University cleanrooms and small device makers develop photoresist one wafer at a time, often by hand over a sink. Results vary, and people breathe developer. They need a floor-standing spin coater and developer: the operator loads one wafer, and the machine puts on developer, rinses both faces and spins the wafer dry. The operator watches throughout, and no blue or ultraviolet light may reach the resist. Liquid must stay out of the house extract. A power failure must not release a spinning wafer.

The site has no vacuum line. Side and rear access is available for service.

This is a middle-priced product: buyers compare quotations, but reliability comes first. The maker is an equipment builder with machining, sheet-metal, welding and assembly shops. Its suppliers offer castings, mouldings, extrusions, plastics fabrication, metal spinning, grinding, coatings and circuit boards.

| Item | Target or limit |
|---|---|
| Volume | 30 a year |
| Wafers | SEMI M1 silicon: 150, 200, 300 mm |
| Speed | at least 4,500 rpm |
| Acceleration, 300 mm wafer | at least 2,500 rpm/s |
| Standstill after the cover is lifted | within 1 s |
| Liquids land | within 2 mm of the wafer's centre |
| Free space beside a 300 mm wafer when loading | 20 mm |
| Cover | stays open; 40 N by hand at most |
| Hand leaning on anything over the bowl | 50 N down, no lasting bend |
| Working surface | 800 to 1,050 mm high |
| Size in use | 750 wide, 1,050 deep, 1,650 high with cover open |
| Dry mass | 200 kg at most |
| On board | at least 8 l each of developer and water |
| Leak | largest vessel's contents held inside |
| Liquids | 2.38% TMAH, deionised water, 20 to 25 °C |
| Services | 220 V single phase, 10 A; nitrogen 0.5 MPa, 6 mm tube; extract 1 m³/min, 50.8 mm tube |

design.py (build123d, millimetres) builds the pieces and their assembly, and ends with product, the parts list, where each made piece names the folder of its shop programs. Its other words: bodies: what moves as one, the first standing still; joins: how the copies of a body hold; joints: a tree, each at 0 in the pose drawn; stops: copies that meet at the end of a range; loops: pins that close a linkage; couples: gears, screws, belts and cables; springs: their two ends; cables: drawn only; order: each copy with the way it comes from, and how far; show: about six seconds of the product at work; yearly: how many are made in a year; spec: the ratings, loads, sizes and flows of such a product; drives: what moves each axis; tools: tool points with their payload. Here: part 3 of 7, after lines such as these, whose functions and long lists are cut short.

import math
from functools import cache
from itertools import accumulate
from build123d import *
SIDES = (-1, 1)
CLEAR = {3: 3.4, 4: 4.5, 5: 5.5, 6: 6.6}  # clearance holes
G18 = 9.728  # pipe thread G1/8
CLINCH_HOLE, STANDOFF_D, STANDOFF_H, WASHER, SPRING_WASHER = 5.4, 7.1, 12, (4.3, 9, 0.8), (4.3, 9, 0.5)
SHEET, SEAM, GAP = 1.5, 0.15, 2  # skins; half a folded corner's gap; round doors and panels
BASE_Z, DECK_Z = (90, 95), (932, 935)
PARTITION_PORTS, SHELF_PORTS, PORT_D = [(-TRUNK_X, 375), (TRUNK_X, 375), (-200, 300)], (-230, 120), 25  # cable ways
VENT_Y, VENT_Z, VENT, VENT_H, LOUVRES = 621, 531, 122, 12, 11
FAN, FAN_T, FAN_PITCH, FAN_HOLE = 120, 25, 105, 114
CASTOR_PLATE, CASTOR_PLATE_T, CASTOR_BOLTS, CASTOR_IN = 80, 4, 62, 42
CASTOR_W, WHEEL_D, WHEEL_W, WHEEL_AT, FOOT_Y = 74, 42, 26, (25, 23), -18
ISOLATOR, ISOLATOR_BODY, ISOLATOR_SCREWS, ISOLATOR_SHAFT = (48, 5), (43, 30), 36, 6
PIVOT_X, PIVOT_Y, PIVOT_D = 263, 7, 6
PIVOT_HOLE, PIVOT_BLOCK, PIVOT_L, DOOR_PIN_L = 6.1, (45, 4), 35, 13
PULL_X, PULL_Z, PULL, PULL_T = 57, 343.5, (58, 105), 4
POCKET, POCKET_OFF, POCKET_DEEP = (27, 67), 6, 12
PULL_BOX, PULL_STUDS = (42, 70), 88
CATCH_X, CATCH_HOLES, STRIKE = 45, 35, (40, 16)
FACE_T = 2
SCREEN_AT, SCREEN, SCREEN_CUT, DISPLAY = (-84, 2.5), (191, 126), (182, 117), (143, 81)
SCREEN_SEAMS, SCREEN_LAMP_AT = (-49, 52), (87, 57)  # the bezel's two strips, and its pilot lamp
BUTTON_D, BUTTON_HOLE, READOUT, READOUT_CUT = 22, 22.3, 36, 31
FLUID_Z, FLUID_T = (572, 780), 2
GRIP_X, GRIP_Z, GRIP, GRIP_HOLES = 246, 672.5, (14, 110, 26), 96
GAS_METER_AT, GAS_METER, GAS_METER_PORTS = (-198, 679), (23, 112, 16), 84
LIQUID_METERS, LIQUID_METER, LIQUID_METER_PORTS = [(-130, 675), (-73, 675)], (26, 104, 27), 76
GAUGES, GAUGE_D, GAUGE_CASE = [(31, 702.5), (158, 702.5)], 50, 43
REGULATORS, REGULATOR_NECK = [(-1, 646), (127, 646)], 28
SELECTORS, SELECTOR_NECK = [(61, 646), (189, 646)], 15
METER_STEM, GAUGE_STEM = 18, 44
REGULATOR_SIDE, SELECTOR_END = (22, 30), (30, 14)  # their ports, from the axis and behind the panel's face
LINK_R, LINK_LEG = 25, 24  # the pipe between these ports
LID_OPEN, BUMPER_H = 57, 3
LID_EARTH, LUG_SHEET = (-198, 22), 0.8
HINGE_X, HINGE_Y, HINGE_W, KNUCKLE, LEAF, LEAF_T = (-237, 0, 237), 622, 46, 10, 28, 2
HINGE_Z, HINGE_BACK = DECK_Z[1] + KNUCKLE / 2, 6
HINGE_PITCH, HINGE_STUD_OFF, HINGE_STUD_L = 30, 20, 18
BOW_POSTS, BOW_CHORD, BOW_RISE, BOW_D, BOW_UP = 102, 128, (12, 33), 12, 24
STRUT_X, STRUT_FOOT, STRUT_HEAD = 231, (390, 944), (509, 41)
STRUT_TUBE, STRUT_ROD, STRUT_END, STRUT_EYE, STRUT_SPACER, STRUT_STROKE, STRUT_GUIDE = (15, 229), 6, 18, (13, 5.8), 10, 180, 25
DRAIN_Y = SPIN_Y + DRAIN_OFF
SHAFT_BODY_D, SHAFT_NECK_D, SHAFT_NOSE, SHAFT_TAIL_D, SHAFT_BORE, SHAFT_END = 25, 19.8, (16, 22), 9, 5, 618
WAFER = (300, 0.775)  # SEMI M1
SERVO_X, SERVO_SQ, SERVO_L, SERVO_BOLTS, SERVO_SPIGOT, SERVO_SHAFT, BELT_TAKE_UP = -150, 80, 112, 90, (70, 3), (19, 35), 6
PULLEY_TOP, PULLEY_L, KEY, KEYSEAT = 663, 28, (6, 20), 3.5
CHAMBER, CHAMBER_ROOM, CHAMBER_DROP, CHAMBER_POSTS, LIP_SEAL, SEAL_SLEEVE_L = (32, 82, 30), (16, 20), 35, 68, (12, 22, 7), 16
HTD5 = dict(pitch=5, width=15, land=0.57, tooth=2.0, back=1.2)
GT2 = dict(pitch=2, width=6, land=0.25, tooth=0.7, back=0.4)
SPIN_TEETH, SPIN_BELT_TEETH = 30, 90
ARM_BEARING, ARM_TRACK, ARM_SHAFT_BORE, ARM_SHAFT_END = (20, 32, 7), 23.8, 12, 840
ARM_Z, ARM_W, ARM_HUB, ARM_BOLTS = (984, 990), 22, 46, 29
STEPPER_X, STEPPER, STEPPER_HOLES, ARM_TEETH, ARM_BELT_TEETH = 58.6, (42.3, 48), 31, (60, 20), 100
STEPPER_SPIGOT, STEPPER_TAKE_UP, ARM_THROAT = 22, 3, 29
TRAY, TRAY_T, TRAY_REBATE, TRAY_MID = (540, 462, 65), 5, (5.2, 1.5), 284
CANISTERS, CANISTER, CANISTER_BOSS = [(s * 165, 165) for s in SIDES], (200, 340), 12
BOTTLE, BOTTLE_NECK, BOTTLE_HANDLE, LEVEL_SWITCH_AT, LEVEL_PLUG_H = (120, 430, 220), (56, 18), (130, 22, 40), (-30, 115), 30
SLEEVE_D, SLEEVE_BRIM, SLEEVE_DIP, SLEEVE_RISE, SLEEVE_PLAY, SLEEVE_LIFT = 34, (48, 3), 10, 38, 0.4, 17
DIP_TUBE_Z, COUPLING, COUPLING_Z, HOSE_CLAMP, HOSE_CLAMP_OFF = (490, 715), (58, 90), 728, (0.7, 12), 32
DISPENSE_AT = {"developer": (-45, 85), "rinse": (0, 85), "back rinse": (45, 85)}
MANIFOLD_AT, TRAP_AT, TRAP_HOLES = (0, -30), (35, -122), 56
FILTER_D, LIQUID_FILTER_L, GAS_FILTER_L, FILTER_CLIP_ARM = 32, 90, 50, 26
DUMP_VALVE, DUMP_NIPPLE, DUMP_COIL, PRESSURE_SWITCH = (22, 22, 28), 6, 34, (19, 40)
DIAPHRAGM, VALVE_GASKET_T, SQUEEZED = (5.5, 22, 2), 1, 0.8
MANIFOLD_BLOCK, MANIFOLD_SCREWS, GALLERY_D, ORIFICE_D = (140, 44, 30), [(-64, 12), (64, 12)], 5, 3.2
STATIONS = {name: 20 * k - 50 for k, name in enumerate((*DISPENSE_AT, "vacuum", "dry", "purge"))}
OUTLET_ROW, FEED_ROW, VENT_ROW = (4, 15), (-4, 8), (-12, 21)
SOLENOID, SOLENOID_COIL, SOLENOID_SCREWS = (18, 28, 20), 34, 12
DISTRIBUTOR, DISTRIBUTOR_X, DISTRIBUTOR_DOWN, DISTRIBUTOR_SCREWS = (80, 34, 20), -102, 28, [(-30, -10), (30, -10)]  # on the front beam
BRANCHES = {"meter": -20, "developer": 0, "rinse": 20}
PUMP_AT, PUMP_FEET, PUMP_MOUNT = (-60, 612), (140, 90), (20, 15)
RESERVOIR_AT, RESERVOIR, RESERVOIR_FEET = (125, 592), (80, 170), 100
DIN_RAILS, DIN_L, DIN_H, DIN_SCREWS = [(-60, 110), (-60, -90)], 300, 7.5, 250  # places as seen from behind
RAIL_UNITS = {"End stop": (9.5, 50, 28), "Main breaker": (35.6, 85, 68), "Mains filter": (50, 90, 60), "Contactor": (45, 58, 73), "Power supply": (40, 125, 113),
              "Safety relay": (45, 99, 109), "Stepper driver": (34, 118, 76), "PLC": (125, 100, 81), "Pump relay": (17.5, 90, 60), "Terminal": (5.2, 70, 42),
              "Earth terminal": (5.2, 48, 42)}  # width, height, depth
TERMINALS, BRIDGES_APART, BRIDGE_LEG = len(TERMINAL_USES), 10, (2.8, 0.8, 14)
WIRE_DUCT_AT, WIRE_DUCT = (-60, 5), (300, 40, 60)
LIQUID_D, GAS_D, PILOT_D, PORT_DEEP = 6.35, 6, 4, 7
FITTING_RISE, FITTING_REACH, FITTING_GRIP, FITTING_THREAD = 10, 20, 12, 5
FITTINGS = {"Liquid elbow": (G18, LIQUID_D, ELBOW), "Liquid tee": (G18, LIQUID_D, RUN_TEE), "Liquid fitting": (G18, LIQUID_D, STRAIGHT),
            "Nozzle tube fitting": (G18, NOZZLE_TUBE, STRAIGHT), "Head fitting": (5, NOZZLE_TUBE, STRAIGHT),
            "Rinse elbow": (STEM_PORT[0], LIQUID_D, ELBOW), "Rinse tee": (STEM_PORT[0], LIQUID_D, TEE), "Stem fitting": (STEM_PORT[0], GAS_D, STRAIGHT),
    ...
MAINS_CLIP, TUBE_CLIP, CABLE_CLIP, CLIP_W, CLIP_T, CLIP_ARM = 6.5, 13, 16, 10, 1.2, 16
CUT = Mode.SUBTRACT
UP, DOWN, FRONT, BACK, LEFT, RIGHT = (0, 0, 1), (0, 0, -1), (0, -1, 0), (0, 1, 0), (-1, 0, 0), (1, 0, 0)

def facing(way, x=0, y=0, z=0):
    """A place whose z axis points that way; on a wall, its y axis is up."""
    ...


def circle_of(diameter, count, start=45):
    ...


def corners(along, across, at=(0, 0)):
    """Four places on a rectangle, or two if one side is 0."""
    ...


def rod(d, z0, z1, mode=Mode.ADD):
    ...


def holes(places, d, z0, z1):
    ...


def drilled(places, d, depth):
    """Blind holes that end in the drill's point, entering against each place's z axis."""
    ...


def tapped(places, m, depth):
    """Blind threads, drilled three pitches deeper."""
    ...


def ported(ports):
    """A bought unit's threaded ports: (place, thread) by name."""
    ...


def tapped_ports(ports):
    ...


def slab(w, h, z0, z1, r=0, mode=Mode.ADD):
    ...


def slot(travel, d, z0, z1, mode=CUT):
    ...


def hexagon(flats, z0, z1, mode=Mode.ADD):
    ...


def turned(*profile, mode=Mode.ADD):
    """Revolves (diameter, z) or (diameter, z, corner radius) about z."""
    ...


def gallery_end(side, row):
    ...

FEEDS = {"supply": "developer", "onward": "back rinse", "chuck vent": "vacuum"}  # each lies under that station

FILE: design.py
MANIFOLD_PORTS = {**{name: (facing(BACK, x, MANIFOLD_BLOCK[1] / 2, OUTLET_ROW[1]), 5 if name in DISPENSE_AT else G18) for name, x in STATIONS.items()},
                  **{name: (facing(FRONT, STATIONS[under], -MANIFOLD_BLOCK[1] / 2, FEED_ROW[1]), G18) for name, under in FEEDS.items()},
                  "plug": (gallery_end(-1, FEED_ROW), G18), "metered": (gallery_end(1, FEED_ROW), G18),
                  "pilot vent": (gallery_end(-1, VENT_ROW), G18), "pump": (gallery_end(1, VENT_ROW), G18)}
GALLERIES = {port: abs(MANIFOLD_PORTS[port][0].position.X - STATIONS[last]) + 3
             for port, last in (("plug", "back rinse"), ("pilot vent", "back rinse"), ("metered", "dry"), ("pump", "vacuum"))}  # depths
CROSS_WAYS = {**dict.fromkeys(STATIONS, MANIFOLD_BLOCK[1] / 2 - OUTLET_ROW[0] + 2), **dict.fromkeys(FEEDS, MANIFOLD_BLOCK[1] / 2 + FEED_ROW[0] + 2)}
ORIFICES = [(STATIONS[name], *row) for row, names in ((OUTLET_ROW, STATIONS), (FEED_ROW, STATIONS), (VENT_ROW, (*DISPENSE_AT, "vacuum"))) for name in names]
SOLENOID_HOLES = [p for x in STATIONS.values() for p in corners(SOLENOID_SCREWS, 0, (x, FEED_ROW[0]))]
DISTRIBUTOR_PORTS = {**{name: (facing((s, 0, 0), s * DISTRIBUTOR[0] / 2, 0, DISTRIBUTOR[2] / 2), G18) for name, s in zip(("switch", "inlet"), SIDES)},
                     **{name: (facing(BACK, x, DISTRIBUTOR[1] / 2, DISTRIBUTOR[2] / 2), G18) for name, x in BRANCHES.items()}}


def make_solenoid_manifold():
    """The pilots share one feed, drying and purge another; the vacuum valve is ported the other way round, so that without current it joins the chuck to the pump."""
    length, w, t = MANIFOLD_BLOCK
    with BuildPart() as block:
        slab(length, w, 0, t)
        holes(MANIFOLD_SCREWS, CLEAR[4], 0, t)
        tapped([(x, y, t) for x, y in SOLENOID_HOLES], 3, 6)
        tapped_ports(MANIFOLD_PORTS)
        for d, depths in ((GALLERY_D, GALLERIES), (GALLERY_D - 1, CROSS_WAYS)):
            for port, depth in depths.items():
                drilled([MANIFOLD_PORTS[port][0]], d, depth)
        for x, y, z in ORIFICES:
            holes([(x, y)], ORIFICE_D, z, t)
    return block.part


def make_gas_distributor():
    length, w, t = DISTRIBUTOR
    with BuildPart() as block:
        slab(length, w, 0, t)
        holes(DISTRIBUTOR_SCREWS, CLEAR[4], 0, t)
        tapped_ports(DISTRIBUTOR_PORTS)
        holes([DISTRIBUTOR_PORTS["inlet"][0]], GALLERY_D + 2, -length, 0)
        drilled([DISTRIBUTOR_PORTS[name][0] for name in BRANCHES], GALLERY_D, w / 2)
    return block.part


LINK_STEP = REGULATOR_SIDE[1] - SELECTOR_END[1]


@cache
def make_link_pipe():
    """From the regulator's elbow along z, round a half circle, and back along z to the selector's."""
    with BuildPart() as pipe:
        with BuildLine(Plane.XZ) as way:
            Line((0, 0), (0, LINK_LEG))
            ThreePointArc((0, LINK_LEG), (LINK_R, LINK_LEG + LINK_R), (2 * LINK_R, LINK_LEG))
            Line((2 * LINK_R, LINK_LEG), (2 * LINK_R, -LINK_STEP))
        with BuildSketch():
            Circle(GAS_D / 2)
            Circle(GAS_D / 2 - 1, mode=CUT)
        sweep(path=way.wire())
    return pipe.part


# Standard parts

KEY_FLATS = {3: 2, 4: 2.5, 5: 3, 6: 4}
BUTTON_HEAD = {3: (5.7, 1.65), 4: (7.6, 2.2), 5: (9.5, 2.75)}
CAP_HEAD = {3: (5.5, 2.5), 4: (7, 3), 5: (8.5, 4), 6: (10, 5)}


@cache
def make_cap_screw(d, length):
    head, key = CAP_HEAD[d]
    with BuildPart() as screw:
        turned((0, -length), (d, -length), (d, 0), (head, 0), (head, 0.9 * d), (0.9 * head, d), (0, d))
        hexagon(key, 0.45 * d, d, CUT)
    return screw.part


@cache
def make_button_screw(d, length):
    head, h = BUTTON_HEAD[d]
    with BuildPart() as screw:
        turned((0, -length), (d, -length), (d, 0), (head, 0), (head, 0.15 * h), (0.8 * head, 0.65 * h), (0.45 * head, h), (0, h))
        hexagon(KEY_FLATS[d], 0.4 * h, h, CUT)
    return screw.part


@cache
def make_countersunk_screw(d, length):
    with BuildPart() as screw:
        turned((0, -length), (d, -length), (d, -0.62 * d), (2.24 * d, 0), (0, 0))
        hexagon(KEY_FLATS[d], -0.44 * d, 0, CUT)
    return screw.part


@cache
def make_set_screw(d, length):
    with BuildPart() as screw:
        turned((0, -length), (0.75 * d, -length), (d, 0.12 * d - length), (d, 0), (0, 0))
        hexagon(d / 2, -2, 0, CUT)
    return screw.part


@cache
def make_shoulder_screw(d, length, thread, thread_length):
    with BuildPart() as screw:
        rod(d + 4, 0, 0.75 * d)
        rod(d, -length, 0)
        rod(thread, -length - thread_length, -length)
        hexagon(d / 2, 0.3 * d, d, CUT)
    return screw.part


@cache
def make_castor_bolt():
    with BuildPart() as bolt:
        hexagon(10, 0, 4)
        rod(6, -10, 0)
    return bolt.part


@cache
def make_nut(d, flats, h):
    with BuildPart() as nut:
        hexagon(flats, 0, h)
        rod(d, 0, h, CUT)
    return nut.part


@cache
def make_dome_nut():
    with BuildPart() as nut:
        hexagon(7, 0, 3.2)
        turned((0, 0), (6.6, 0), (6.6, 8, 3.1), (0, 8))
        rod(4, 0, 4.8, CUT)
    return nut.part


@cache
def make_ring(bore, outside, h):
    """Washer, sleeve or seal."""
    with BuildPart() as ring:
        rod(outside, 0, h)
        rod(bore, 0, h, CUT)
    return ring.part


def make_inner_ring(size, track):
    return make_ring(size[0], track, size[2])


def make_outer_ring(size, track):
    return make_ring(track + 0.1, *size[1:])


@cache
def make_o_ring(bore, cord):
    with BuildPart() as ring:
        Torus((bore + cord) / 2, cord / 2)
    return ring.part


@cache
def make_dowel(d, length):
    with BuildPart() as pin:
        rod(d, 0, length)
        chamfer(pin.edges().filter_by(GeomType.CIRCLE), d / 10)
    return pin.part


@cache
def make_clinch_nut():
    with BuildPart() as nut:
        turned((4, -0.9), (CLINCH_HOLE, -0.9), (CLINCH_HOLE, 0), (7.9, 0), (7.9, 2), (4, 2))
    return nut.part


@cache
def make_bowl_stud():
    with BuildPart() as stud:
        turned((0, 0), (6.5, 0), (6.5, 0.75), (6, 1), (4.5, 1), (4.5, 2), (5, 2), (5, 11.5), (4, 12), (0, 12))
    return stud.part


@cache
def make_standoff(m, flats, length, stud, socket):
    with BuildPart() as standoff:
        hexagon(flats, -length, 0)
        rod(m, 0, stud)
        rod(m, -length, socket - length, CUT)
    return standoff.part


def make_spindle_key():
    with BuildPart() as key:
        slot(KEY[1] - KEY[0], KEY[0], 0, KEY[0], Mode.ADD)
    return key.part


def make_spindle_nut():
    with BuildPart() as nut:
        turned((20, 0), (27, 0), (32, 2), (32, 10), (20, 10))
        with PolarLocations(16, 4):
            slab(4, 4, 0, 10, mode=CUT)
    return nut.part


@cache
def make_bumper():
    with BuildPart() as bumper:
        turned((0, 0), (10, 0), (8.4, -BUMPER_H), (0, -BUMPER_H))
    return bumper.part


# Bought hardware. A castor's origin is on the floor under its swivel.


@cache
def make_castor_plate():
    under = BASE_Z[0] - CASTOR_PLATE_T
    with BuildPart() as plate:
        slab(CASTOR_PLATE, CASTOR_PLATE, under, BASE_Z[0], 4)
        holes(corners(CASTOR_BOLTS, CASTOR_BOLTS), CLEAR[6], under, BASE_Z[0])
        turned((0, 74), (46, 74), (46, 79), (40, 79), (40, under), (0, under))  # swivel race
    return plate.part


@cache
def make_castor_body():
    r, cheek = CASTOR_W / 2, CASTOR_W - 3
    with BuildPart() as body:
        with Locations((0, -6)):
            slab(cheek, 108, -3, 75)
        fillet(body.edges(), 24)
        split(bisect_by=Plane.XZ.offset(-FOOT_Y), keep=Keep.BOTTOM)  # window to the thumbwheel
        fillet(body.edges().group_by(Axis.Y)[0], 5)
        split(bisect_by=Plane.XY.offset(7))
        with Locations(facing(RIGHT, 0, *WHEEL_AT)):
            turned((0, -r), (22, -r, 1), (22, r, 1), (0, r))  # bosses for the axle
        rod(58, 66, 85)
        with Locations((0, FOOT_Y)):
            turned((0, 7), (CASTOR_W - 8, 7), (CASTOR_W + 1, 13, 4), (CASTOR_W + 1, 37, 4), (0, 37))
            turned((0, 64), (56, 64), (56, 78, 3), (0, 78))
            rod(58, 0, 64, CUT)
            rod(12, 64, 73, CUT)
        with Locations(facing(RIGHT, 0, *WHEEL_AT)):
            rod(WHEEL_D + 4, -WHEEL_W / 2 - 0.5, WHEEL_W / 2 + 0.5, CUT)
            rod(8, -r, r, CUT)
        turned((0, 74), (46.2, 74), (46.2, 79.1), (40.2, 79.1), (40.2, 85), (0, 85), mode=CUT)
    return body.part


@cache
def make_castor_foot():
    with BuildPart() as foot, Locations((0, FOOT_Y)):
        turned((0, 0), (62, 0, 2), (62, 5), (42, 18), (42, 26), (0, 26))
    return foot.part


@cache
def make_castor_spindle():
    with BuildPart() as spindle, Locations((0, FOOT_Y)):
        turned((0, 26), (42, 26), (42, 33), (56, 39), (56, 41, 1), (30, 47), (18, 47), (18, 52), (12, 52), (12, 72), (0, 72))
    return spindle.part


@cache
def make_castor_thumbwheel():
    with BuildPart() as wheel, Locations((0, FOOT_Y)):
        rod(54, 52, 62)
        holes(circle_of(58, 12), 10, 52, 62)
        rod(12, 52, 62, CUT)
    return wheel.part


@cache
def make_castor_wheel():
    half = WHEEL_W / 2
    with BuildPart() as wheel:
        with Locations(facing(RIGHT, 0, *WHEEL_AT)):
            turned((8.1, -half), (WHEEL_D, -half, 3), (WHEEL_D, half, 3), (8.1, half))
    return wheel.part


@cache
def make_castor_axle():
    r = CASTOR_W / 2
    with BuildPart() as axle:
        with Locations(facing(RIGHT, 0, *WHEEL_AT)):
            turned((0, -r - 2), (15, -r - 2, 1.5), (15, -r), (8, -r), (8, r), (15, r), (15, r + 2, 1.5), (0, r + 2))
    return axle.part


@cache
def make_vent_grille():
    pitch, root = (VENT - 1) / LOUVRES, VENT_H / 2
    with BuildPart() as grille:
        slab(VENT, VENT, 0, root, 4)
        with BuildSketch(Plane.YZ):
            with GridLocations(pitch, 0, LOUVRES, 1):
                Polygon((-3, root), (pitch / 2, root), (-2.5, VENT_H), (-5, VENT_H), align=None)
        extrude(amount=VENT / 2 - 4, both=True)
        slab(VENT - 28, VENT - 10, 0, root, mode=CUT)  # room for the filter mat
        holes(corners(FAN_PITCH, FAN_PITCH), 4, 0, root - 1)
    return grille.part


def make_fan():
    with BuildPart() as fan:
        slab(FAN, FAN, 0, FAN_T, 5)
        rod(115.6, 0, FAN_T, CUT)
        holes(corners(FAN_PITCH, FAN_PITCH), 4.3, 0, FAN_T)
        rod(42, 0, FAN_T - 1)
        with Locations(Rot(Z=0), Rot(Z=90)):
            slab(FAN - 2, 4, 0, 3)
        with PolarLocations(37, 7), Locations(Pos(Z=14) * Rot(X=35)):
            slab(36, 20, -0.6, 0.6)
    return fan.part


@cache
def make_door_pull():
    """Origin in its middle, on the door's face. The pocket reaches under the wider rim, for the fingers."""
    w, h = POCKET
    with BuildPart() as pull:
        slab(*PULL, 0, PULL_T, 4)
        fillet(pull.edges().group_by(Axis.Z)[-1], 3)
        slab(*PULL_BOX, -POCKET_DEEP - 1.5, 0, 3)
        with Locations(facing(BACK, z=1 - POCKET_DEEP / 2)):
            slab(w + 2 * POCKET_OFF, POCKET_DEEP + 2, -h / 2, h / 2, 6, CUT)
        with Locations((POCKET_OFF, 0)):
            slab(w, h, 1 - POCKET_DEEP / 2, PULL_T, 2.5, CUT)
        fillet(pull.faces().sort_by(Axis.Z)[-1].inner_wires()[0].edges(), 1.5)
        with Locations(*corners(0, PULL_STUDS)):
            rod(4, -7, 0)
    return pull.part


@cache
def make_door_pivot():
    """Drops through the door's corner and both walls of the sill, and stands on the base plate at z = 0."""
    with BuildPart() as pin:
        turned((0, 0), (PIVOT_D - 1, 0), (PIVOT_D, 0.8), (PIVOT_D, PIVOT_L), (10, PIVOT_L), (10, PIVOT_L + 1), (8, PIVOT_L + 2), (0, PIVOT_L + 2))
    return pin.part


@cache
def make_door_catch():
    with BuildPart() as catch:
        with Locations((0, 7.5)):
            slab(46, 13, 0, 3)
            slab(24, 13, 0, 13)
            slab(20, 15, 4, 12)
            holes(corners(CATCH_HOLES, 0), 3.5, 0, 3)
    return catch.part


@cache
def make_panel_handle():
    w, length, h = GRIP
    a, b = length / 2, 31
    with BuildPart() as handle:
        with BuildSketch(Plane.YZ) as side:
            Polygon((-a, 0), (13 - a, 0), (13 - a, 8), (2 - b, h - 7), (b - 2, h - 7), (a - 13, 8), (a - 13, 0), (a, 0), (a, 8), (b, h), (-b, h), (-a, 8), align=None)
            fillet(side.vertices().filter_by_position(Axis.Y, 1, h), 4)
        extrude(amount=w / 2, both=True)
        holes(corners(0, GRIP_HOLES), CLEAR[4], 0, h)
        holes(corners(0, GRIP_HOLES), 8, 7, h)
    return handle.part


def make_lid_handle():
    end, crown = BOW_RISE
    with BuildPart() as handle:
        with BuildLine() as bow:
            ThreePointArc((-BOW_CHORD / 2, 0, end), (0, 0, crown), (BOW_CHORD / 2, 0, end))
        with BuildSketch(Plane(bow.line @ 0, BACK, bow.line % 0)):
            RectangleRounded(BOW_D + 4, BOW_D - 3, 3.5)
        sweep(path=bow.line)
        with Locations(*corners(BOW_POSTS, 0)):
            turned((0, 8), (4, 8), (4, 0), (16, 0), (16, 3), (11, 6), (11, 18), (0, 21))
    return handle.part


def knuckles(places, others):
    """Adds a leaf's own knuckles about x, and clears it for the other leaf's."""
    w = HINGE_W / 5
    holes([facing(RIGHT, k * w) for k in others], KNUCKLE + 0.4, -w / 2 - 0.1, w / 2 + 0.1)
    with Locations(*[facing(RIGHT, k * w) for k in places]):
        rod(KNUCKLE - 0.4, 0.1 - w / 2, w / 2 - 0.1)


LEAF_STUDS = corners(HINGE_PITCH, 0, (0, HINGE_STUD_OFF))


@cache
def make_hinge_deck_leaf():
    with BuildPart() as leaf:
        with Locations((0, LEAF / 2, -KNUCKLE / 2)):
            slab(HINGE_W, LEAF, 0, LEAF_T, 2)
        knuckles((-2, 0, 2), (-1, 1))
        with Locations(facing(RIGHT)):
            rod(5, -HINGE_W / 2, HINGE_W / 2)
        with Locations(*LEAF_STUDS):
            rod(4, -KNUCKLE / 2 - HINGE_STUD_L, -KNUCKLE / 2)
    return leaf.part


@cache
def make_hinge_lid_leaf():
    with BuildPart() as leaf:
        with Locations(facing(BACK, 0, -HINGE_BACK, LEAF / 2)):
            slab(HINGE_W, LEAF, 0, LEAF_T, 2)
        knuckles((-1, 1), (-2, 0, 2))
        holes([facing(RIGHT)], 5.1, -HINGE_W, HINGE_W)
    return leaf.part


HINGE = Pos(0, HINGE_Y, HINGE_Z)
LID = HINGE * Rot(X=-LID_OPEN)


def on_lid(x, forward, up):
    """A place on the lid, from the hinge pin."""
    return x, -HINGE_BACK - forward, BUMPER_H - KNUCKLE / 2 + up


STRUT_TOP, STRUT_SHUT = ((place * Pos(*on_lid(0, *STRUT_HEAD))).position for place in (LID, HINGE))
STRUT_WAY, STRUT_WAY_SHUT = (p - Vector(0, *STRUT_FOOT) for p in (STRUT_TOP, STRUT_SHUT))
PISTON_AT = STRUT_END + STRUT_TUBE[1] - STRUT_GUIDE


def strut_eye():
    d, w = STRUT_EYE
    rod(w - 0.4, 0, STRUT_END)
    rod(8, d / 2, STRUT_END)
    with Locations(facing(RIGHT)):
        rod(d, -w / 2, w / 2)
        rod(6.1, -w, w, CUT)


@cache
def make_strut_tube():
    d, end = STRUT_TUBE[0], STRUT_END + STRUT_TUBE[1]
    with BuildPart() as tube:
        strut_eye()
        turned((0, STRUT_END), (8, STRUT_END), (d, STRUT_END + 22), (d, end - 18), (d - 1.6, end - 16), (d, end - 14), (d, end, 1.5), (0, end))
        rod(STRUT_ROD + 0.1, PISTON_AT, end, CUT)
        rod(10.1, PISTON_AT - 6 - STRUT_STROKE, PISTON_AT, CUT)
    return tube.part


@cache
def make_strut_rod():
    piston = STRUT_WAY.length - PISTON_AT
    with BuildPart() as plunger:
        strut_eye()
        rod(STRUT_ROD, STRUT_END, piston)
        rod(10, piston, piston + 6)
    return plunger.part


@cache
def make_earth_lug():
    with BuildPart() as lug:
        rod(8, 0, LUG_SHEET)
        with Locations((-6, 0)):
            slab(12, 4, 0, LUG_SHEET)
        with Locations(facing(LEFT, z=2.1)):
            rod(4, 7, 14)
            rod(2.6, 6, 14, CUT)
        rod(4.3, 0, LUG_SHEET, CUT)
    return lug.part


@cache
def make_grommet():
    bore, lip = PORT_D - 4, PORT_D + 6
    with BuildPart() as grommet:
        turned((bore, -2), (lip, -2, 1), (lip, 0), (PORT_D, 0), (PORT_D, SHEET), (lip, SHEET), (lip, SHEET + 2, 1), (bore, SHEET + 2))
    return grommet.part


def make_arm_bush():
    """Lines the arm and its shaft, so that the tubes touch no edge."""
    d, end = ARM_SHAFT_BORE, ARM_SHAFT_END - ARM_Z[1] - 2
    with BuildPart() as bush:
        turned((d - 1.5, end), (d - 0.2, end), (d - 0.2, -6), (d + 0.08, -5), (d + 0.08, 0), (d + 4, 0), (d + 4, 1), (d - 1.5, 1, 0.8))
    return bush.part


def make_bulkhead_union():
    with BuildPart() as union:
        hexagon(17, 0, 6)
        turned((0, -16), (12, -16), (12, 0), (14, 0), (14, 19, 1.5), (0, 19))
        rod(6, -16, 19, CUT)
    return union.part


def make_spare_port():
    with BuildPart() as union:
        add(make_bulkhead_union())
        rod(8, 8, 20)  # plug
    return union.part


def make_mains_inlet():
    with BuildPart() as inlet:
        turned((0, -12), (20, -12), (20, 0), (27, 0), (27, 3), (23, 3), (23, 18, 1), (19, 18), (19, 5), (0, 5))
        with Locations(*circle_of(9, 3, 90)):
            rod(2.5, 5, 15)
    return inlet.part


@cache
def make_inductive_sensor(m):
    with BuildPart() as sensor:
        rod(m, -35, 0)
        rod(m - 1.5, -50, -35)
    return sensor.part


# Bought controls. Each seats on its panel's face at z = 0.

REGULATOR_PORTS = {**{name: (facing((s, 0, 0), s * REGULATOR_SIDE[0], 0, -REGULATOR_SIDE[1]), G18) for name, s in zip(("inlet", "outlet"), SIDES)}, "gauge": (facing(DOWN, z=-44), 5)}
SELECTOR_PORTS = {**{name: (facing((0, s, 0), 0, s * SELECTOR_END[0], -SELECTOR_END[1]), G18) for name, s in zip(("inlet", "vent"), SIDES)}, "outlet": (facing(DOWN, z=-40), G18)}
SCREEN_CLIPS = [Pos(x, y) * Rot(Z=180 * (x < 0)) for x, y in corners(SCREEN_CUT[0] - 1, 70)]


def make_touch_panel():
    with BuildPart() as case:
        slab(*SCREEN, 0, 5, 3)
        chamfer(case.edges().group_by(Axis.Z)[-1], 1)
        slab(SCREEN_CUT[0] - 1, SCREEN_CUT[1] - 1, -34, 0, 2)
        with Locations((0, 4)):
            slab(*DISPLAY, 3, 5, mode=CUT)
        with Locations((-66, -55.5)):
            slab(36, 11, 4.2, 5, 1, CUT)  # flap over the data socket
        with Locations(*[(0, y) for y in SCREEN_SEAMS]):
            slab(SCREEN[0], 0.6, 4.5, 5, mode=CUT)
        with Locations(SCREEN_LAMP_AT):
            slab(5, 5, 5, 5.4, 1)
        with Locations(*SCREEN_CLIPS):
            slab(8, 12, -20, -14, mode=CUT)
    return case.part


def make_touch_screen():
    with BuildPart() as glass, Locations((0, 4)):
        slab(*DISPLAY, 3, 4.5)
    return glass.part


@cache
def make_touch_panel_clip():
    """Hooks into the case's side, which lies on x = 0; its screw bears on the faceplate's back."""
    with BuildPart() as clip:
        slab(8, 12, -20, -14)
        with Locations((5, 0)):
            slab(10, 12, -20, -10)
            rod(4, -20, -10, CUT)
    return clip.part


def make_vacuum_switch():
    with BuildPart() as case:
        slab(READOUT, READOUT, 0, 4, 1.5)
        slab(READOUT_CUT - 1, READOUT_CUT - 1, -28, 0, 1)
        rod(10, -38, -28)
        with Locations(*corners(READOUT_CUT - 1, 0)):
            slab(1.2, 9, -22, -19.9, mode=CUT)
        slab(27, 27, 2, 4, mode=CUT)
    return case.part


def make_vacuum_switch_keys():
    with BuildPart() as keys:
        with Locations((0, -7.5)):
            slab(27, 12, 2, 3.5)
            with GridLocations(8, 0, 3, 1):
                slab(6, 5, 3.5, 4.5, 1)
    return keys.part


def make_vacuum_switch_display():
    with BuildPart() as display, Locations((0, 6)):
        slab(27, 15, 2, 3.5)
    return display.part


def make_vacuum_switch_clamp():
    w = READOUT_CUT - 1
    with BuildPart() as clamp:
        slab(w + 6, w + 6, -FACE_T - 4, -FACE_T, 2)
        slab(w + 2.4, 8, -22, -FACE_T)  # two spring arms
        slab(w, w, -20, 0, mode=CUT)
        with BuildSketch(Plane.XZ):
            Polygon((0.5 - w / 2, -22), (w / 2 - 0.5, -22), (w / 2, -20), (-w / 2, -20), align=None)
        extrude(amount=4, both=True, mode=CUT)
    return clamp.part


BUTTON_TRAVEL, STOP_TRAVEL = 3, 5


def make_button_body(bezel, h, cap):
    with BuildPart() as body:
        turned((0, -38), (BUTTON_D - 3, -38), (BUTTON_D - 3, -14), (BUTTON_D, -14), (BUTTON_D, 0), (bezel, 0), (bezel, h - 3), (bezel - 5, h), (0, h))
        rod(cap + 0.2, h - 5 - BUTTON_TRAVEL, h, CUT)
    return body.part


def make_button_cap(h, cap):
    with BuildPart() as button:
        turned((0, h - 5), (cap, h - 5), (cap, h + 1, 1.5), (0, h + 1.5))
    return button.part


def power_key(side, play, z0, z1, mode=Mode.ADD):
    """One half of the twin button: round at its outer end."""
    with BuildSketch(Plane.XY.offset(z0), mode=Mode.PRIVATE) as outline:
        SlotOverall(48 + play, 23 + play, rotation=90)
        with Locations((0, side * 20)):
            Rectangle(30, 30 + play, mode=Mode.INTERSECT)
    extrude(outline.sketch, z1 - z0, UP, mode=mode)


def make_power_button():
    with BuildPart() as body:
        with Locations(Rot(Z=90)):
            slot(25, 31, 0, 10, Mode.ADD)
        fillet(body.edges().group_by(Axis.Z)[-1], 2)
        slab(22, 8, 10, 11.5, 1)  # pilot lamp
        rod(BUTTON_D, -14, 0)
        rod(BUTTON_D - 3, -45, -14)
        for side in SIDES:
            power_key(side, 0.2, 5 - BUTTON_TRAVEL, 10, CUT)
    return body.part


@cache
def make_power_key():
    with BuildPart() as key:
        power_key(1, 0, 5, 12)
    return key.part


def make_stop_button():
    with BuildPart() as body:
        turned((0, -47), (BUTTON_D - 3, -47), (BUTTON_D - 3, -14), (BUTTON_D, -14), (BUTTON_D, 1), (29.5, 1), (29.5, 15, 1.2), (0, 15))
        rod(18.2, 11 - STOP_TRAVEL, 15, CUT)
    return body.part


def make_stop_mushroom():
    with BuildPart() as head:
        turned((0, 11), (18, 11), (18, 20.5), (37, 20.5, 1.5), (37, 30, 4), (24, 32), (0, 32))
        with BuildSketch(Plane.XY.offset(33)):
            for a in (0, 120, 240):
                SlotArc(CenterArc((0, 0), 12.5, a, 85), 2.6)  # shows the way to release it
        extrude(amount=-2.2, mode=CUT)
    return head.part


def ticks(count, pitch, x, z):
    with Locations((x, 0)), GridLocations(0, pitch, 1, count):
        slab(4, 0.6, z - 0.3, z, mode=CUT)


def meter_body(size, ports):
    """A variable-area flowmeter: in at the lower port, past the needle, up the tube."""
    w, h, deep = size
    slab(w, h, 0, deep, 1.5)
    with Locations(*corners(0, ports)):
        rod(12, -METER_STEM, 0)
        rod(6, -METER_STEM, deep / 2, CUT)
    holes([facing(BACK, z=deep / 2)], 7, -ports / 2 - 4, ports / 2 + 4)
    with Locations((0, -ports / 2)):
        hexagon(13, deep, deep + 8)
        rod(6.1, deep, deep + 8, CUT)

def make_gas_meter():
    w, h, deep = GAS_METER
    with BuildPart() as meter:
        meter_body(GAS_METER, GAS_METER_PORTS)
        with Locations((0, (h - w) / 2)):
            slab(w, w, deep, deep + 3, 1.5)
        with Locations((-w / 2, -4)):
            slab(8, 2.5, 1, 5, 0.5)  # sliding index
        for side in SIDES:
            ticks(9, 7, side * 6, deep)
    return meter.part


def make_gas_meter_cap():
    w, h, deep = GAS_METER
    with BuildPart() as cap, Locations((0, (h - w) / 2)):
        slab(w - 3, w - 3, deep + 3, deep + 4, 1)
    return cap.part


@cache
def make_liquid_meter():
    w, h, deep = LIQUID_METER
    with BuildPart() as meter:
        meter_body(LIQUID_METER, LIQUID_METER_PORTS)
        with Locations((0, 8)):
            slab(15, 72, deep - 2, deep, 1, CUT)
        with Locations(*corners(w - 8, h - 9)):
            rod(5.2, deep - 1.5, deep, CUT)
            turned((0, deep - 1.5), (4.4, deep - 1.5), (4.4, deep - 0.2, 0.8), (0, deep - 0.2))  # the cover's screws
            with Locations(Rot(Z=0), Rot(Z=90)):
                slab(2.4, 0.6, deep - 1.1, deep, mode=CUT)
    return meter.part


@cache
def make_liquid_meter_scale():
    deep = LIQUID_METER[2]
    with BuildPart() as card, Locations((0, 7)):
        slab(13, 42, deep - 2, deep - 0.5)
        ticks(7, 6, 3, deep - 0.5)
    return card.part


@cache
def make_needle_knob(d, length):
    """Origin on the meter's front."""
    with BuildPart() as knob:
        turned((0, 0), (6, 0), (6, 9), (d, 9), (d, 9 + length, 2), (d / 2, 9 + length), (d / 2, 8 + length), (0, 8 + length))
    return knob.part


@cache
def make_gauge():
    with BuildPart() as case:
        turned((4, -GAUGE_STEM), (G18, -GAUGE_STEM), (G18, -22), (GAUGE_CASE, -22), (GAUGE_CASE, 0), (GAUGE_D, 0), (GAUGE_D, 7, 2), (GAUGE_D - 8, 7), (GAUGE_D - 8, 3), (0, 3), (0, -22), (4, -22))
        rod(2, 3, 6)  # arbor
    return case.part


@cache
def make_gauge_dial():
    with BuildPart() as dial:
        rod(GAUGE_D - 8, 3, 4)
        rod(3, 3, 4, CUT)
        with PolarLocations(17.5, 11, -45, 297):
            slab(4, 0.6, 3.7, 4, mode=CUT)
    return dial.part


@cache
def make_gauge_pointer():
    with BuildPart() as pointer:
        rod(5, 4, 6)
        with BuildSketch(Plane.XY.offset(5)):
            Polygon((-18, -0.3), (10, -1.2), (10, 1.2), (-18, 0.3), rotation=40, align=None)
        extrude(amount=0.6)
        rod(2, 4, 6, CUT)
    return pointer.part


@cache
def make_gauge_glass():
    with BuildPart() as glass:
        rod(GAUGE_D - 8, 6.2, 7)
    return glass.part


@cache
def make_regulator():
    with BuildPart() as body:
        slab(2 * REGULATOR_SIDE[0], 40, -44, -FLUID_T, 4)
        rod(REGULATOR_NECK, -FLUID_T, 6)
        rod(10.1, -4, 6, CUT)
        holes([REGULATOR_PORTS["inlet"][0]], 6, -2 * REGULATOR_SIDE[0], 0)
        rod(2.5, -44, -REGULATOR_SIDE[1], CUT)
        ported(REGULATOR_PORTS)
    return body.part


@cache
def make_regulator_knob():
    with BuildPart() as knob:
        turned((0, -4), (10, -4), (10, 6.5), (26, 6.5), (25, 25, 2), (0, 25))
        holes(circle_of(27, 12), 2.6, 12, 25)
    return knob.part


@cache
def make_selector():
    with BuildPart() as body:
        slab(20, 2 * SELECTOR_END[0], -24, -FLUID_T, 3)
        rod(SELECTOR_NECK, -40, 8)
        rod(6.1, 0, 8, CUT)
        rod(9.1, -2.1, 0.1, CUT)
        rod(6, -40, -SELECTOR_END[1], CUT)
        holes([SELECTOR_PORTS["inlet"][0]], 6.2, -2 * SELECTOR_END[0], 0)
        ported(SELECTOR_PORTS)
    return body.part


@cache
def make_selector_stem():
    with BuildPart() as stem:
        turned((0, -2), (9, -2), (9, 0), (6, 0), (6, 8.5), (0, 8.5))
        slab(4.04, 4.04, 8.5, 18)
    return stem.part


@cache
def make_selector_handle():
    with BuildPart() as handle:
        with BuildSketch(Plane.YZ) as side:
            Polygon((-16, 13), (27, 13), (27, 20), (0, 26), (-16, 25), align=None)
            fillet(side.vertices(), 2)
        extrude(amount=6, both=True)
        with BuildSketch() as plan:
            Polygon((0, -21), (5.8, -3), (4, 28), (-4, 28), (-5.8, -3), align=None)
            fillet(plan.vertices(), 2)
        extrude(amount=27, mode=Mode.INTERSECT)
        rod(14, 8.5, 22)
        slab(4, 4, 8.5, 18, mode=CUT)
    return handle.part


# Bought drive parts. A motor's flange lies on z = 0 and its shaft points to +z.


def make_servo_case():
    (spigot, h), body = SERVO_SPIGOT, SERVO_L - 23
    with BuildPart() as case:
        slab(SERVO_SQ, SERVO_SQ, -body, 0)
        chamfer(case.edges().filter_by(Axis.Z), 4.8)
        slab(SERVO_SQ - 4, SERVO_SQ - 4, -SERVO_L, -body)  # encoder
        holes(circle_of(SERVO_BOLTS, 4), 18, -SERVO_L, -8)
        holes(circle_of(SERVO_BOLTS, 4), CLEAR[6], -8, 0)
        rod(spigot, 0, h)
        with Locations((0, -SERVO_SQ / 2)):
            slab(24, 24, -86, -54)  # plugs
        rod(SERVO_SHAFT[0] + 0.2, -body, h, CUT)
    return case.part


def make_servo_shaft():
    d, length = SERVO_SHAFT
    with BuildPart() as shaft:
        rod(d, -84, length)
        with Locations((d / 2 - 0.5, 0)):
            slab(KEY[0], KEY[0], 10, 31)
    return shaft.part


def make_stepper_case():
    side, length = STEPPER
    with BuildPart() as case:
        slab(side, side, -length, 0)
        chamfer(case.edges().filter_by(Axis.Z), 4.5)
        rod(STEPPER_SPIGOT, 0, 2)
        rod(5.2, -20, 2, CUT)
        holes(corners(STEPPER_HOLES, STEPPER_HOLES), 3, -4.5, 0)
    return case.part


def make_stepper_shaft():
    with BuildPart() as shaft:
        rod(5, -19, 24)
        with Locations((0, 3)):
            slab(5, 2, 5, 24, mode=CUT)
    return shaft.part


def timing_pulley(belt, teeth, bore, hub, hub_h, flange_t, keyed=False):
    """The hub's end lies on z = 0; the set screw points along y."""
    d, face = teeth * belt["pitch"] / math.pi - 2 * belt["land"], belt["width"] + 2 * flange_t - 1
    with BuildPart() as pulley:
        with BuildSketch(Plane.XY.offset(hub_h + flange_t)):
            Circle(d / 2)
            with PolarLocations(d / 2, teeth):
                Rectangle(2.16 * belt["tooth"], 0.62 * belt["pitch"], mode=CUT)
        extrude(amount=face)
        with Locations((0, 0, hub_h), (0, 0, hub_h + flange_t + face)):
            rod(round(d + 4), 0, flange_t)
        rod(hub, 0, hub_h)
        rod(bore, 0, PULLEY_L, CUT)
        if keyed:
            with Locations((bore / 2 - 0.2, 0)):
                slab(KEY[0], KEY[0], 0, PULLEY_L, mode=CUT)
        holes([facing(BACK, z=hub_h / 2)], 5 if keyed else 3, 0, hub)
    return pulley.part


def timing_belt(belt, teeth, wheels, centres):
    """In place round a pulley at the origin and one at x = centres."""
    pitch = belt["pitch"]
    r1, r2 = (n * pitch / (2 * math.pi) for n in wheels)
    lean = math.asin((r1 - r2) / centres)
    wrap, run = r1 * (math.pi / 2 + lean), centres * math.cos(lean)

    def point(s, h):
        """s along the upper half from the far side of the first pulley, h outside the pitch line."""
        if s < wrap:
            return -(r1 + h) * math.cos(s / r1), (r1 + h) * math.sin(s / r1)
        if s < wrap + run:
            return (r1 + h) * math.sin(lean) + (s - wrap) * math.cos(lean), (r1 + h) * math.cos(lean) - (s - wrap) * math.sin(lean)
        a = lean + (s - wrap - run) / r2
        return centres + (r2 + h) * math.sin(a), (r2 + h) * math.cos(a)

    land, tip = -belt["land"], -belt["land"] - belt["tooth"]
    upper = [point((k + u) * pitch, h) for k in range(teeth // 2) for u, h in ((0.17, tip), (0.3, land), (0.7, land), (0.83, tip))]
    a, b = point(wrap, belt["back"]), point(wrap + run, belt["back"])
    with BuildPart() as loop:
        with BuildSketch():
            with BuildLine():
                Line(a, b)
                ThreePointArc(b, (centres + r2 + belt["back"], 0), (b[0], -b[1]))
                Line((b[0], -b[1]), (a[0], -a[1]))
                ThreePointArc((a[0], -a[1]), (-r1 - belt["back"], 0), a)
            make_face()
            Polygon(*[(x, -y) for x, y in upper], *upper[::-1], align=None, mode=CUT)
        extrude(amount=belt["width"] / 2, both=True)
    return loop.part


@cache
def make_spin_pulley():
    return timing_pulley(HTD5, SPIN_TEETH, SERVO_SHAFT[0], 33, 8, 1.5, keyed=True)


def make_spin_belt():
    return timing_belt(HTD5, SPIN_BELT_TEETH, (SPIN_TEETH, SPIN_TEETH), -SERVO_X)


def make_arm_pulley():
    return timing_pulley(GT2, ARM_TEETH[0], ARM_BEARING[0], 32, 7, 1)


def make_stepper_pulley():
    return timing_pulley(GT2, ARM_TEETH[1], 5, 16, 7, 1)


def make_arm_belt():
    return timing_belt(GT2, ARM_BELT_TEETH, ARM_TEETH, STEPPER_X)


def make_wafer():
    d, t = WAFER
    with BuildPart() as wafer:
        rod(d, 0, t)
        with Locations(Pos(0, -d / 2 - 1) * Rot(Z=45)):
            slab(2.8, 2.8, 0, t, mode=CUT)  # notch
    return wafer.part


# Bought fluid and electrical units

CANISTER_PORTS = {name: (Pos(0, 42 * s, CANISTER[1] + CANISTER_BOSS), G18) for name, s in zip(("inlet", "outlet"), SIDES)}
TRAP_PORTS = {name: (facing((s, 0, 0), 21 * s, 0, 28), G18) for name, s in zip(("outlet", "inlet"), SIDES)}
PUMP_PORTS = {name: (Pos(50, 20 * s, 146), G18) for name, s in zip(("inlet", "outlet"), SIDES)}
RESERVOIR_PORTS = {name: (Pos(30 * s, 0, RESERVOIR[0] + 12), G18) for name, s in zip(("outlet", "inlet"), SIDES)}
DUMP_PORTS = {"outlet": (Pos(Z=DUMP_NIPPLE + DUMP_VALVE[2]), G18)}
DUMP_PLUG = Pos(0, (DUMP_VALVE[1] + DUMP_COIL) / 2 + 5, DUMP_NIPPLE + DUMP_VALVE[2] + 8)


def filter_ports(length):
    return {name: (facing((0, 0, s), z=s * length / 2), G18) for name, s in zip(("inlet", "outlet"), SIDES)}


def mouths(form):
    """Where the tubes leave a fitting."""
    sideways = [facing((s, 0, 0), s * FITTING_REACH, 0, FITTING_RISE) for s in (1, -1)]
    return ([Pos(Z=FITTING_REACH)], sideways[:1], sideways, [sideways[0], Pos(Z=FITTING_RISE + FITTING_REACH)])[form]


@cache
def make_fitting(name):
    """Seats on its port at z = 0."""
    m, tube, form = FITTINGS[name]
    body, bore = round(tube + 5), min(tube - 2, abs(m) / 2)
    with BuildPart() as fitting:
        hexagon(max(body + 1, round(abs(m) + 3)), -PORT_DEEP * (m < 0), 4)
        rod(abs(m), -FITTING_THREAD if m > 0 else -PORT_DEEP, 0, Mode.ADD if m > 0 else CUT)
        if form:
            slab(body + 0.5, body + 0.5, 4, FITTING_RISE + body / 2 + 0.5, 3)
        with Locations(*mouths(form)):
            turned((0, 3 - FITTING_REACH), (body, 3 - FITTING_REACH), (body, -3), (body - 2.5, -3), (body - 2.5, -1.5), (body, -1.5), (body, 0), (0, 0))
            rod(tube, -FITTING_GRIP, 0, CUT)
            rod(bore, -FITTING_REACH, 0, CUT)
        rod(bore + 0.4, -FITTING_THREAD, FITTING_RISE + 2.5, CUT)
    return fitting.part


@cache
def make_silencer():
    with BuildPart() as silencer:
        hexagon(12, 0, 4)
        turned((6, -FITTING_THREAD), (G18, -FITTING_THREAD), (G18, 7, 2), (0, 7), (0, 5), (6, 5))
    return silencer.part


@cache
def make_plug(m):
    """Seals under its head, and takes a key."""
    with BuildPart() as plug:
        rod(m, 1.5 - FITTING_THREAD, 0)
        rod(round(m + 3), 0, 3)
        hexagon(round(m) / 2, 0.5, 3, CUT)
    return plug.part


@cache
def make_p_clip(d, arm=CLIP_ARM):
    """Lies on z = 0 round a bundle along y; the screw is at +x."""
    with BuildPart() as clip:
        with Locations((arm / 2 + 2, 0)):
            slab(arm + 6, CLIP_W, 0, 2 * CLIP_T)
        with Locations(facing(BACK, z=d / 2 + CLIP_T)):
            rod(d + 2 * CLIP_T - 0.1, -CLIP_W / 2, CLIP_W / 2)
            rod(d, -CLIP_W / 2, CLIP_W / 2, CUT)
        holes([(arm, 0)], CLEAR[4], 0, 2 * CLIP_T)
    return clip.part


def make_isolator_plate():
    """The main switch seats on its panel's outside at z = 0."""
    side, t = ISOLATOR
    with BuildPart() as plate:
        slab(side, side, 0, t, 3)
        rod(ISOLATOR_SHAFT + 0.2, 0, t, CUT)
        holes(corners(ISOLATOR_SCREWS, ISOLATOR_SCREWS), CLEAR[4], 0, t)
    return plate.part


def make_isolator_body():
    side, deep = ISOLATOR_BODY
    with BuildPart() as body:
        slab(side, side, -deep, -SHEET, 4)
        rod(ISOLATOR_SHAFT + 0.2, -12, 0, CUT)
        holes(corners(ISOLATOR_SCREWS, ISOLATOR_SCREWS), 4, -14, 0)
        with Locations(*corners(side, side / 2)):
            slab(9, 9, 2 - deep, 9 - deep, mode=CUT)  # terminals
    return body.part


def make_isolator_knob():
    t = ISOLATOR[1]
    with BuildPart() as knob:
        rod(ISOLATOR_SHAFT, -11, t + 1)
        rod(29, t + 0.2, t + 3)
        slot(26, 8, t + 3, t + 14, Mode.ADD)
        holes([facing(BACK, z=t + 8)], 7, -4, 4)  # takes a padlock
    return knob.part


@cache
def make_terminal():
    """Four levels: two signals, 24 V and 0 V. The last two are bridged along the row."""
    deep, (w, t, length) = DIN_H + RAIL_UNITS["Terminal"][2], BRIDGE_LEG
    with BuildPart() as terminal:
        add(make_rail_device("Terminal"))
        with Locations(*corners(0, BRIDGES_APART)):
            slab(w - 0.4, t + 0.4, deep - length - 1, deep, mode=CUT)
    return terminal.part


@cache
def make_terminal_bridge():
    pitch, (w, t, length) = RAIL_UNITS["Terminal"][0], BRIDGE_LEG
    with BuildPart() as comb:
        slab(TERMINALS * pitch - 1, t, 0, 4)
        with GridLocations(pitch, 0, TERMINALS, 1):
            slab(w, t, -length, 0)
            slab(w - 2 * t, t, -length, -1, mode=CUT)  # forked spring legs
    return comb.part


@cache
def make_canister():
    d, h = CANISTER
    with BuildPart() as can:
        turned((0, 0), (d, 0, 12), (d, h - 20, 30), (110, h), (0, h))
        turned((0, 1.5), (d - 3, 1.5, 10.5), (d - 3, h - 21, 28.5), (109, h - 1.5), (0, h - 1.5), mode=CUT)
        slot(24, 50, h, h + 8, Mode.ADD)  # clamped lid
        with Locations((0, -42), (0, 42), (46, 0)):
            rod(16, h - 1, h + CANISTER_BOSS)  # gas inlet, liquid outlet, relief valve
        with Locations((0, 42)):
            rod(8, 6, h)  # dip tube
        holes(corners(0, 84), 6, 6, h + CANISTER_BOSS)
        ported(CANISTER_PORTS)
    return can.part


def make_waste_bottle():
    """Slim, to slide out between the canisters; its neck is at the rear."""
    (w, deep, h), (neck, neck_h), (grip_l, grip_w, grip_h) = BOTTLE, BOTTLE_NECK, BOTTLE_HANDLE
    with BuildPart() as bottle:
        with Locations(facing(RIGHT, 0, -50, h)):
            slab(grip_l, 2 * grip_h, -grip_w / 2, grip_w / 2, 20)
            slab(grip_l - 24, 2 * grip_h - 24, -grip_w / 2, grip_w / 2, 8, CUT)
        slab(w, deep, 0, h, 20)
        slab(w - 4, deep - 4, 2, h - 2, 18, CUT)
        with Locations((0, DRAIN_Y - TRAY_MID)):
            rod(neck, h, h + neck_h)
            rod(SLEEVE_D + 4, h - 2, h + neck_h, CUT)
        with Locations((LEVEL_SWITCH_AT[0], LEVEL_SWITCH_AT[1] - TRAY_MID)):
            turned((0, h - 45), (18, h - 45), (18, h - 25), (8, h - 25), (8, h), (16, h), (16, h + 8), (12, h + 8), (12, h + LEVEL_PLUG_H), (0, h + LEVEL_PLUG_H))  # float switch and its plug
    return bottle.part


@cache
def make_filter(length):
    """An in-line capsule about z; its element is not drawn."""
    with BuildPart() as capsule:
        turned((6, -length / 2), (FILTER_D, -length / 2, 6), (FILTER_D, length / 2, 6), (6, length / 2))
        ported(filter_ports(length))
    return capsule.part


@cache
def make_dump_valve():
    """Screws into the selector's outlet at z = 0. Without current it shuts off the gas and vents the canister through its coil's core."""
    w, h, length = DUMP_VALVE
    with BuildPart() as valve:
        rod(G18, -FITTING_THREAD, 0)
        hexagon(14, 0, DUMP_NIPPLE)
        slab(w, h, DUMP_NIPPLE, DUMP_NIPPLE + length, 2)
        with Locations(DUMP_PLUG):
            slab(16, 16, -9, 0, 2)
        with Locations(facing(BACK, 0, h / 2, DUMP_NIPPLE + length / 2)):
            slab(w, length, 0, DUMP_COIL, 4)
            hexagon(12, DUMP_COIL, DUMP_COIL + 5)
            rod(2, -h / 2, DUMP_COIL + 5, CUT)
        rod(4, -FITTING_THREAD, DUMP_NIPPLE + length, CUT)
        ported(DUMP_PORTS)
    return valve.part


def make_pressure_switch():
    d, length = PRESSURE_SWITCH
    with BuildPart() as switch:
        rod(G18, -FITTING_THREAD, 0)
        hexagon(d - 3, 0, 8)
        turned((0, 8), (d, 8), (d, length, 2), (0, length))
    return switch.part


def make_vacuum_reservoir():
    d, length = RESERVOIR
    with BuildPart() as tank:
        slab(60, RESERVOIR_FEET + 16, 0, 3, 4)
        slab(60, 30, 3, 10)
        holes(corners(0, RESERVOIR_FEET), CLEAR[4], 0, 3)
        with Locations(*[place for place, _ in RESERVOIR_PORTS.values()]):
            rod(16, -12, 0)
        with Locations(facing(RIGHT, z=d / 2 + 4)):
            for wall, mode in ((0, Mode.ADD), (1, CUT)):
                turned((0, wall - length / 2), (d - 2 * wall, wall - length / 2, 20 - wall), (d - 2 * wall, length / 2 - wall, 20 - wall), (0, length / 2 - wall), mode=mode)
        holes([place for place, _ in RESERVOIR_PORTS.values()], 6, -12, 0)
        ported(RESERVOIR_PORTS)
    return tank.part


@cache
def make_hose_clamp():
    (t, w), d = HOSE_CLAMP, COUPLING[0] - 0.6
    with BuildPart() as clamp:
        rod(d + 2 * t, -w / 2, w / 2)
        with Locations(facing(RIGHT, 0, d / 2 + 5)):
            slab(10, w, -10, 10, 2)
            hexagon(7, 10, 16)
        rod(d, -w / 2, w / 2, CUT)
    return clamp.part


def make_seal_sleeve():
    d = LIP_SEAL[0]
    with BuildPart() as sleeve:
        turned((SHAFT_TAIL_D, 0), (d, 0), (d, 1.2 - SEAL_SLEEVE_L), (d - 1, -SEAL_SLEEVE_L), (SHAFT_TAIL_D, -SEAL_SLEEVE_L))
    return sleeve.part


SOLENOID_PORTS = [(0, row[0] - FEED_ROW[0]) for row in (OUTLET_ROW, FEED_ROW, VENT_ROW)]


@cache
def make_solenoid():
    """Its ports lie on z = 0, in the recess for its gasket, and its coil toward -y."""
    w, length, h = SOLENOID
    with BuildPart() as valve:
        slab(w, length, 0, h, 1)
        with Locations(facing(FRONT, 0, -length / 2, h / 2 + 1)):
            slab(w, h - 2, 0, SOLENOID_COIL, 3)
        with Locations((0, 6 - length / 2 - SOLENOID_COIL)):
            slab(10, 8, h, h + 6, 1)  # plug
        with Locations((0, 9)):
            rod(5, h, h + 1.5)  # hand override
        with Locations(Rot(Z=90)):
            slot(2 * SOLENOID_PORTS[0][1], 7.4, 0, SQUEEZED * VALVE_GASKET_T)
        holes(SOLENOID_PORTS, ORIFICE_D, 0, h / 2)
        holes(corners(SOLENOID_SCREWS, 0), CLEAR[3], 0, h)
    return valve.part


@cache
def make_solenoid_gasket():
    with BuildPart() as gasket:
        with Locations(Rot(Z=90)):
            slot(2 * SOLENOID_PORTS[0][1], 7, 0, VALVE_GASKET_T, Mode.ADD)
        holes(SOLENOID_PORTS, ORIFICE_D + 0.5, 0, VALVE_GASKET_T)
    return gasket.part


@cache
def make_vacuum_trap():
    with BuildPart() as trap:
        slab(TRAP_HOLES + 12, 24, 0, 5, 3)
        holes(corners(TRAP_HOLES, 0), CLEAR[4], 0, 5)
        slab(42, 24, 5, 50, 3)
        with Locations(facing(FRONT, 0, -12, 28)):
            turned((0, 0), (38, 0), (38, 60, 10), (0, 60))
            turned((0, -14), (20, -14), (20, 0), (32, 0), (32, 57, 8), (0, 57), mode=CUT)
        holes([facing(RIGHT, z=28)], 6, -21, 21)
        ported(TRAP_PORTS)
    return trap.part


def make_vacuum_pump():
    with BuildPart() as pump:
        slab(PUMP_FEET[0] + 20, PUMP_FEET[1] + 20, 0, 3, 6)
        holes(corners(*PUMP_FEET), CLEAR[4], 0, 3)
        slab(90, 50, 3, 20)
        with Locations(facing(RIGHT, z=52)):
            turned((0, -85), (76, -85, 8), (76, 25), (0, 25))
        with Locations((50, 0)):
            slab(60, 70, 12, 110, 8)
            rod(74, 110, 132)
            with Locations(*corners(0, 40)):
                rod(15, 132, 146)
        ported(PUMP_PORTS)
    return pump.part


@cache
def make_pump_mount():
    d, h = PUMP_MOUNT
    with BuildPart() as mount:
        rod(d, 0, h)
        rod(4, -5, 0)
        rod(4, h - 6, h, CUT)
    return mount.part


@cache
def make_din_rail():
    with BuildPart() as rail:
        slab(DIN_L, 27, 0, DIN_H)
        slab(DIN_L, 35, DIN_H - 1, DIN_H)
        slab(DIN_L, 25, 1, DIN_H, mode=CUT)
        holes(corners(DIN_SCREWS, 0), CLEAR[4], 0, 1)
    return rail.part


def rail_case(w, h, deep):
    """Its lips take an EN 60715 rail 35 x 7.5, whose back lies on z = 0."""
    slab(w, h, 3, DIN_H + 0.7 * deep)
    slab(w, 0.55 * h, 3, DIN_H + deep)
    slab(w, 32, 3, DIN_H, mode=CUT)
    slab(w, 35, DIN_H - 1, DIN_H, mode=CUT)


@cache
def make_rail_device(name):
    w, h, deep = RAIL_UNITS[name]
    with BuildPart() as case:
        rail_case(w, h, deep)
        with Locations(*corners(0, h)):
            slab(0.7 * w, 12, deep / 2, deep / 2 + 6, mode=CUT)  # wire entries
        with GridLocations(7.5, h - 10, max(1, int(w // 8)), 2):
            rod(3.5, DIN_H + 0.7 * deep - 3, DIN_H + deep, CUT)  # over the terminal screws
        if name == "Main breaker":
            with Locations(Pos(Z=DIN_H + deep) * Rot(X=-30)):
                slab(w - 4, 6, -4, 10, 1)  # lever
    return case.part


@cache
def make_end_stop():
    w, h, deep = RAIL_UNITS["End stop"]
    with BuildPart() as stop:
        rail_case(w, h, deep)
        rod(4, 0, DIN_H + deep, CUT)
    return stop.part


def make_wire_duct():
    length, w, h = WIRE_DUCT
    with BuildPart() as duct:
        slab(length, w, 0, h)
        slab(length, w - 3, 1, h, mode=CUT)
        with Locations(*corners(0, w)):
            slab(length, 1.4, h - 4.2, h - 2.5, mode=CUT)
        with GridLocations(20, 0, 14, 1):
            slab(8, w, 12, h, mode=CUT)
        holes(corners(DIN_SCREWS, 0), CLEAR[4], 0, 1)
    return duct.part


def make_wire_duct_cover():
    """Slides on, its lips in the grooves of the duct's fingers."""
    length, w, h = WIRE_DUCT
    with BuildPart() as cover:
        slab(length, w + 3, h - 4, h + 1.5)
        slab(length, w, h - 2.5, h, mode=CUT)
        slab(length, w - 1.2, h - 4, h, mode=CUT)
    return cover.part
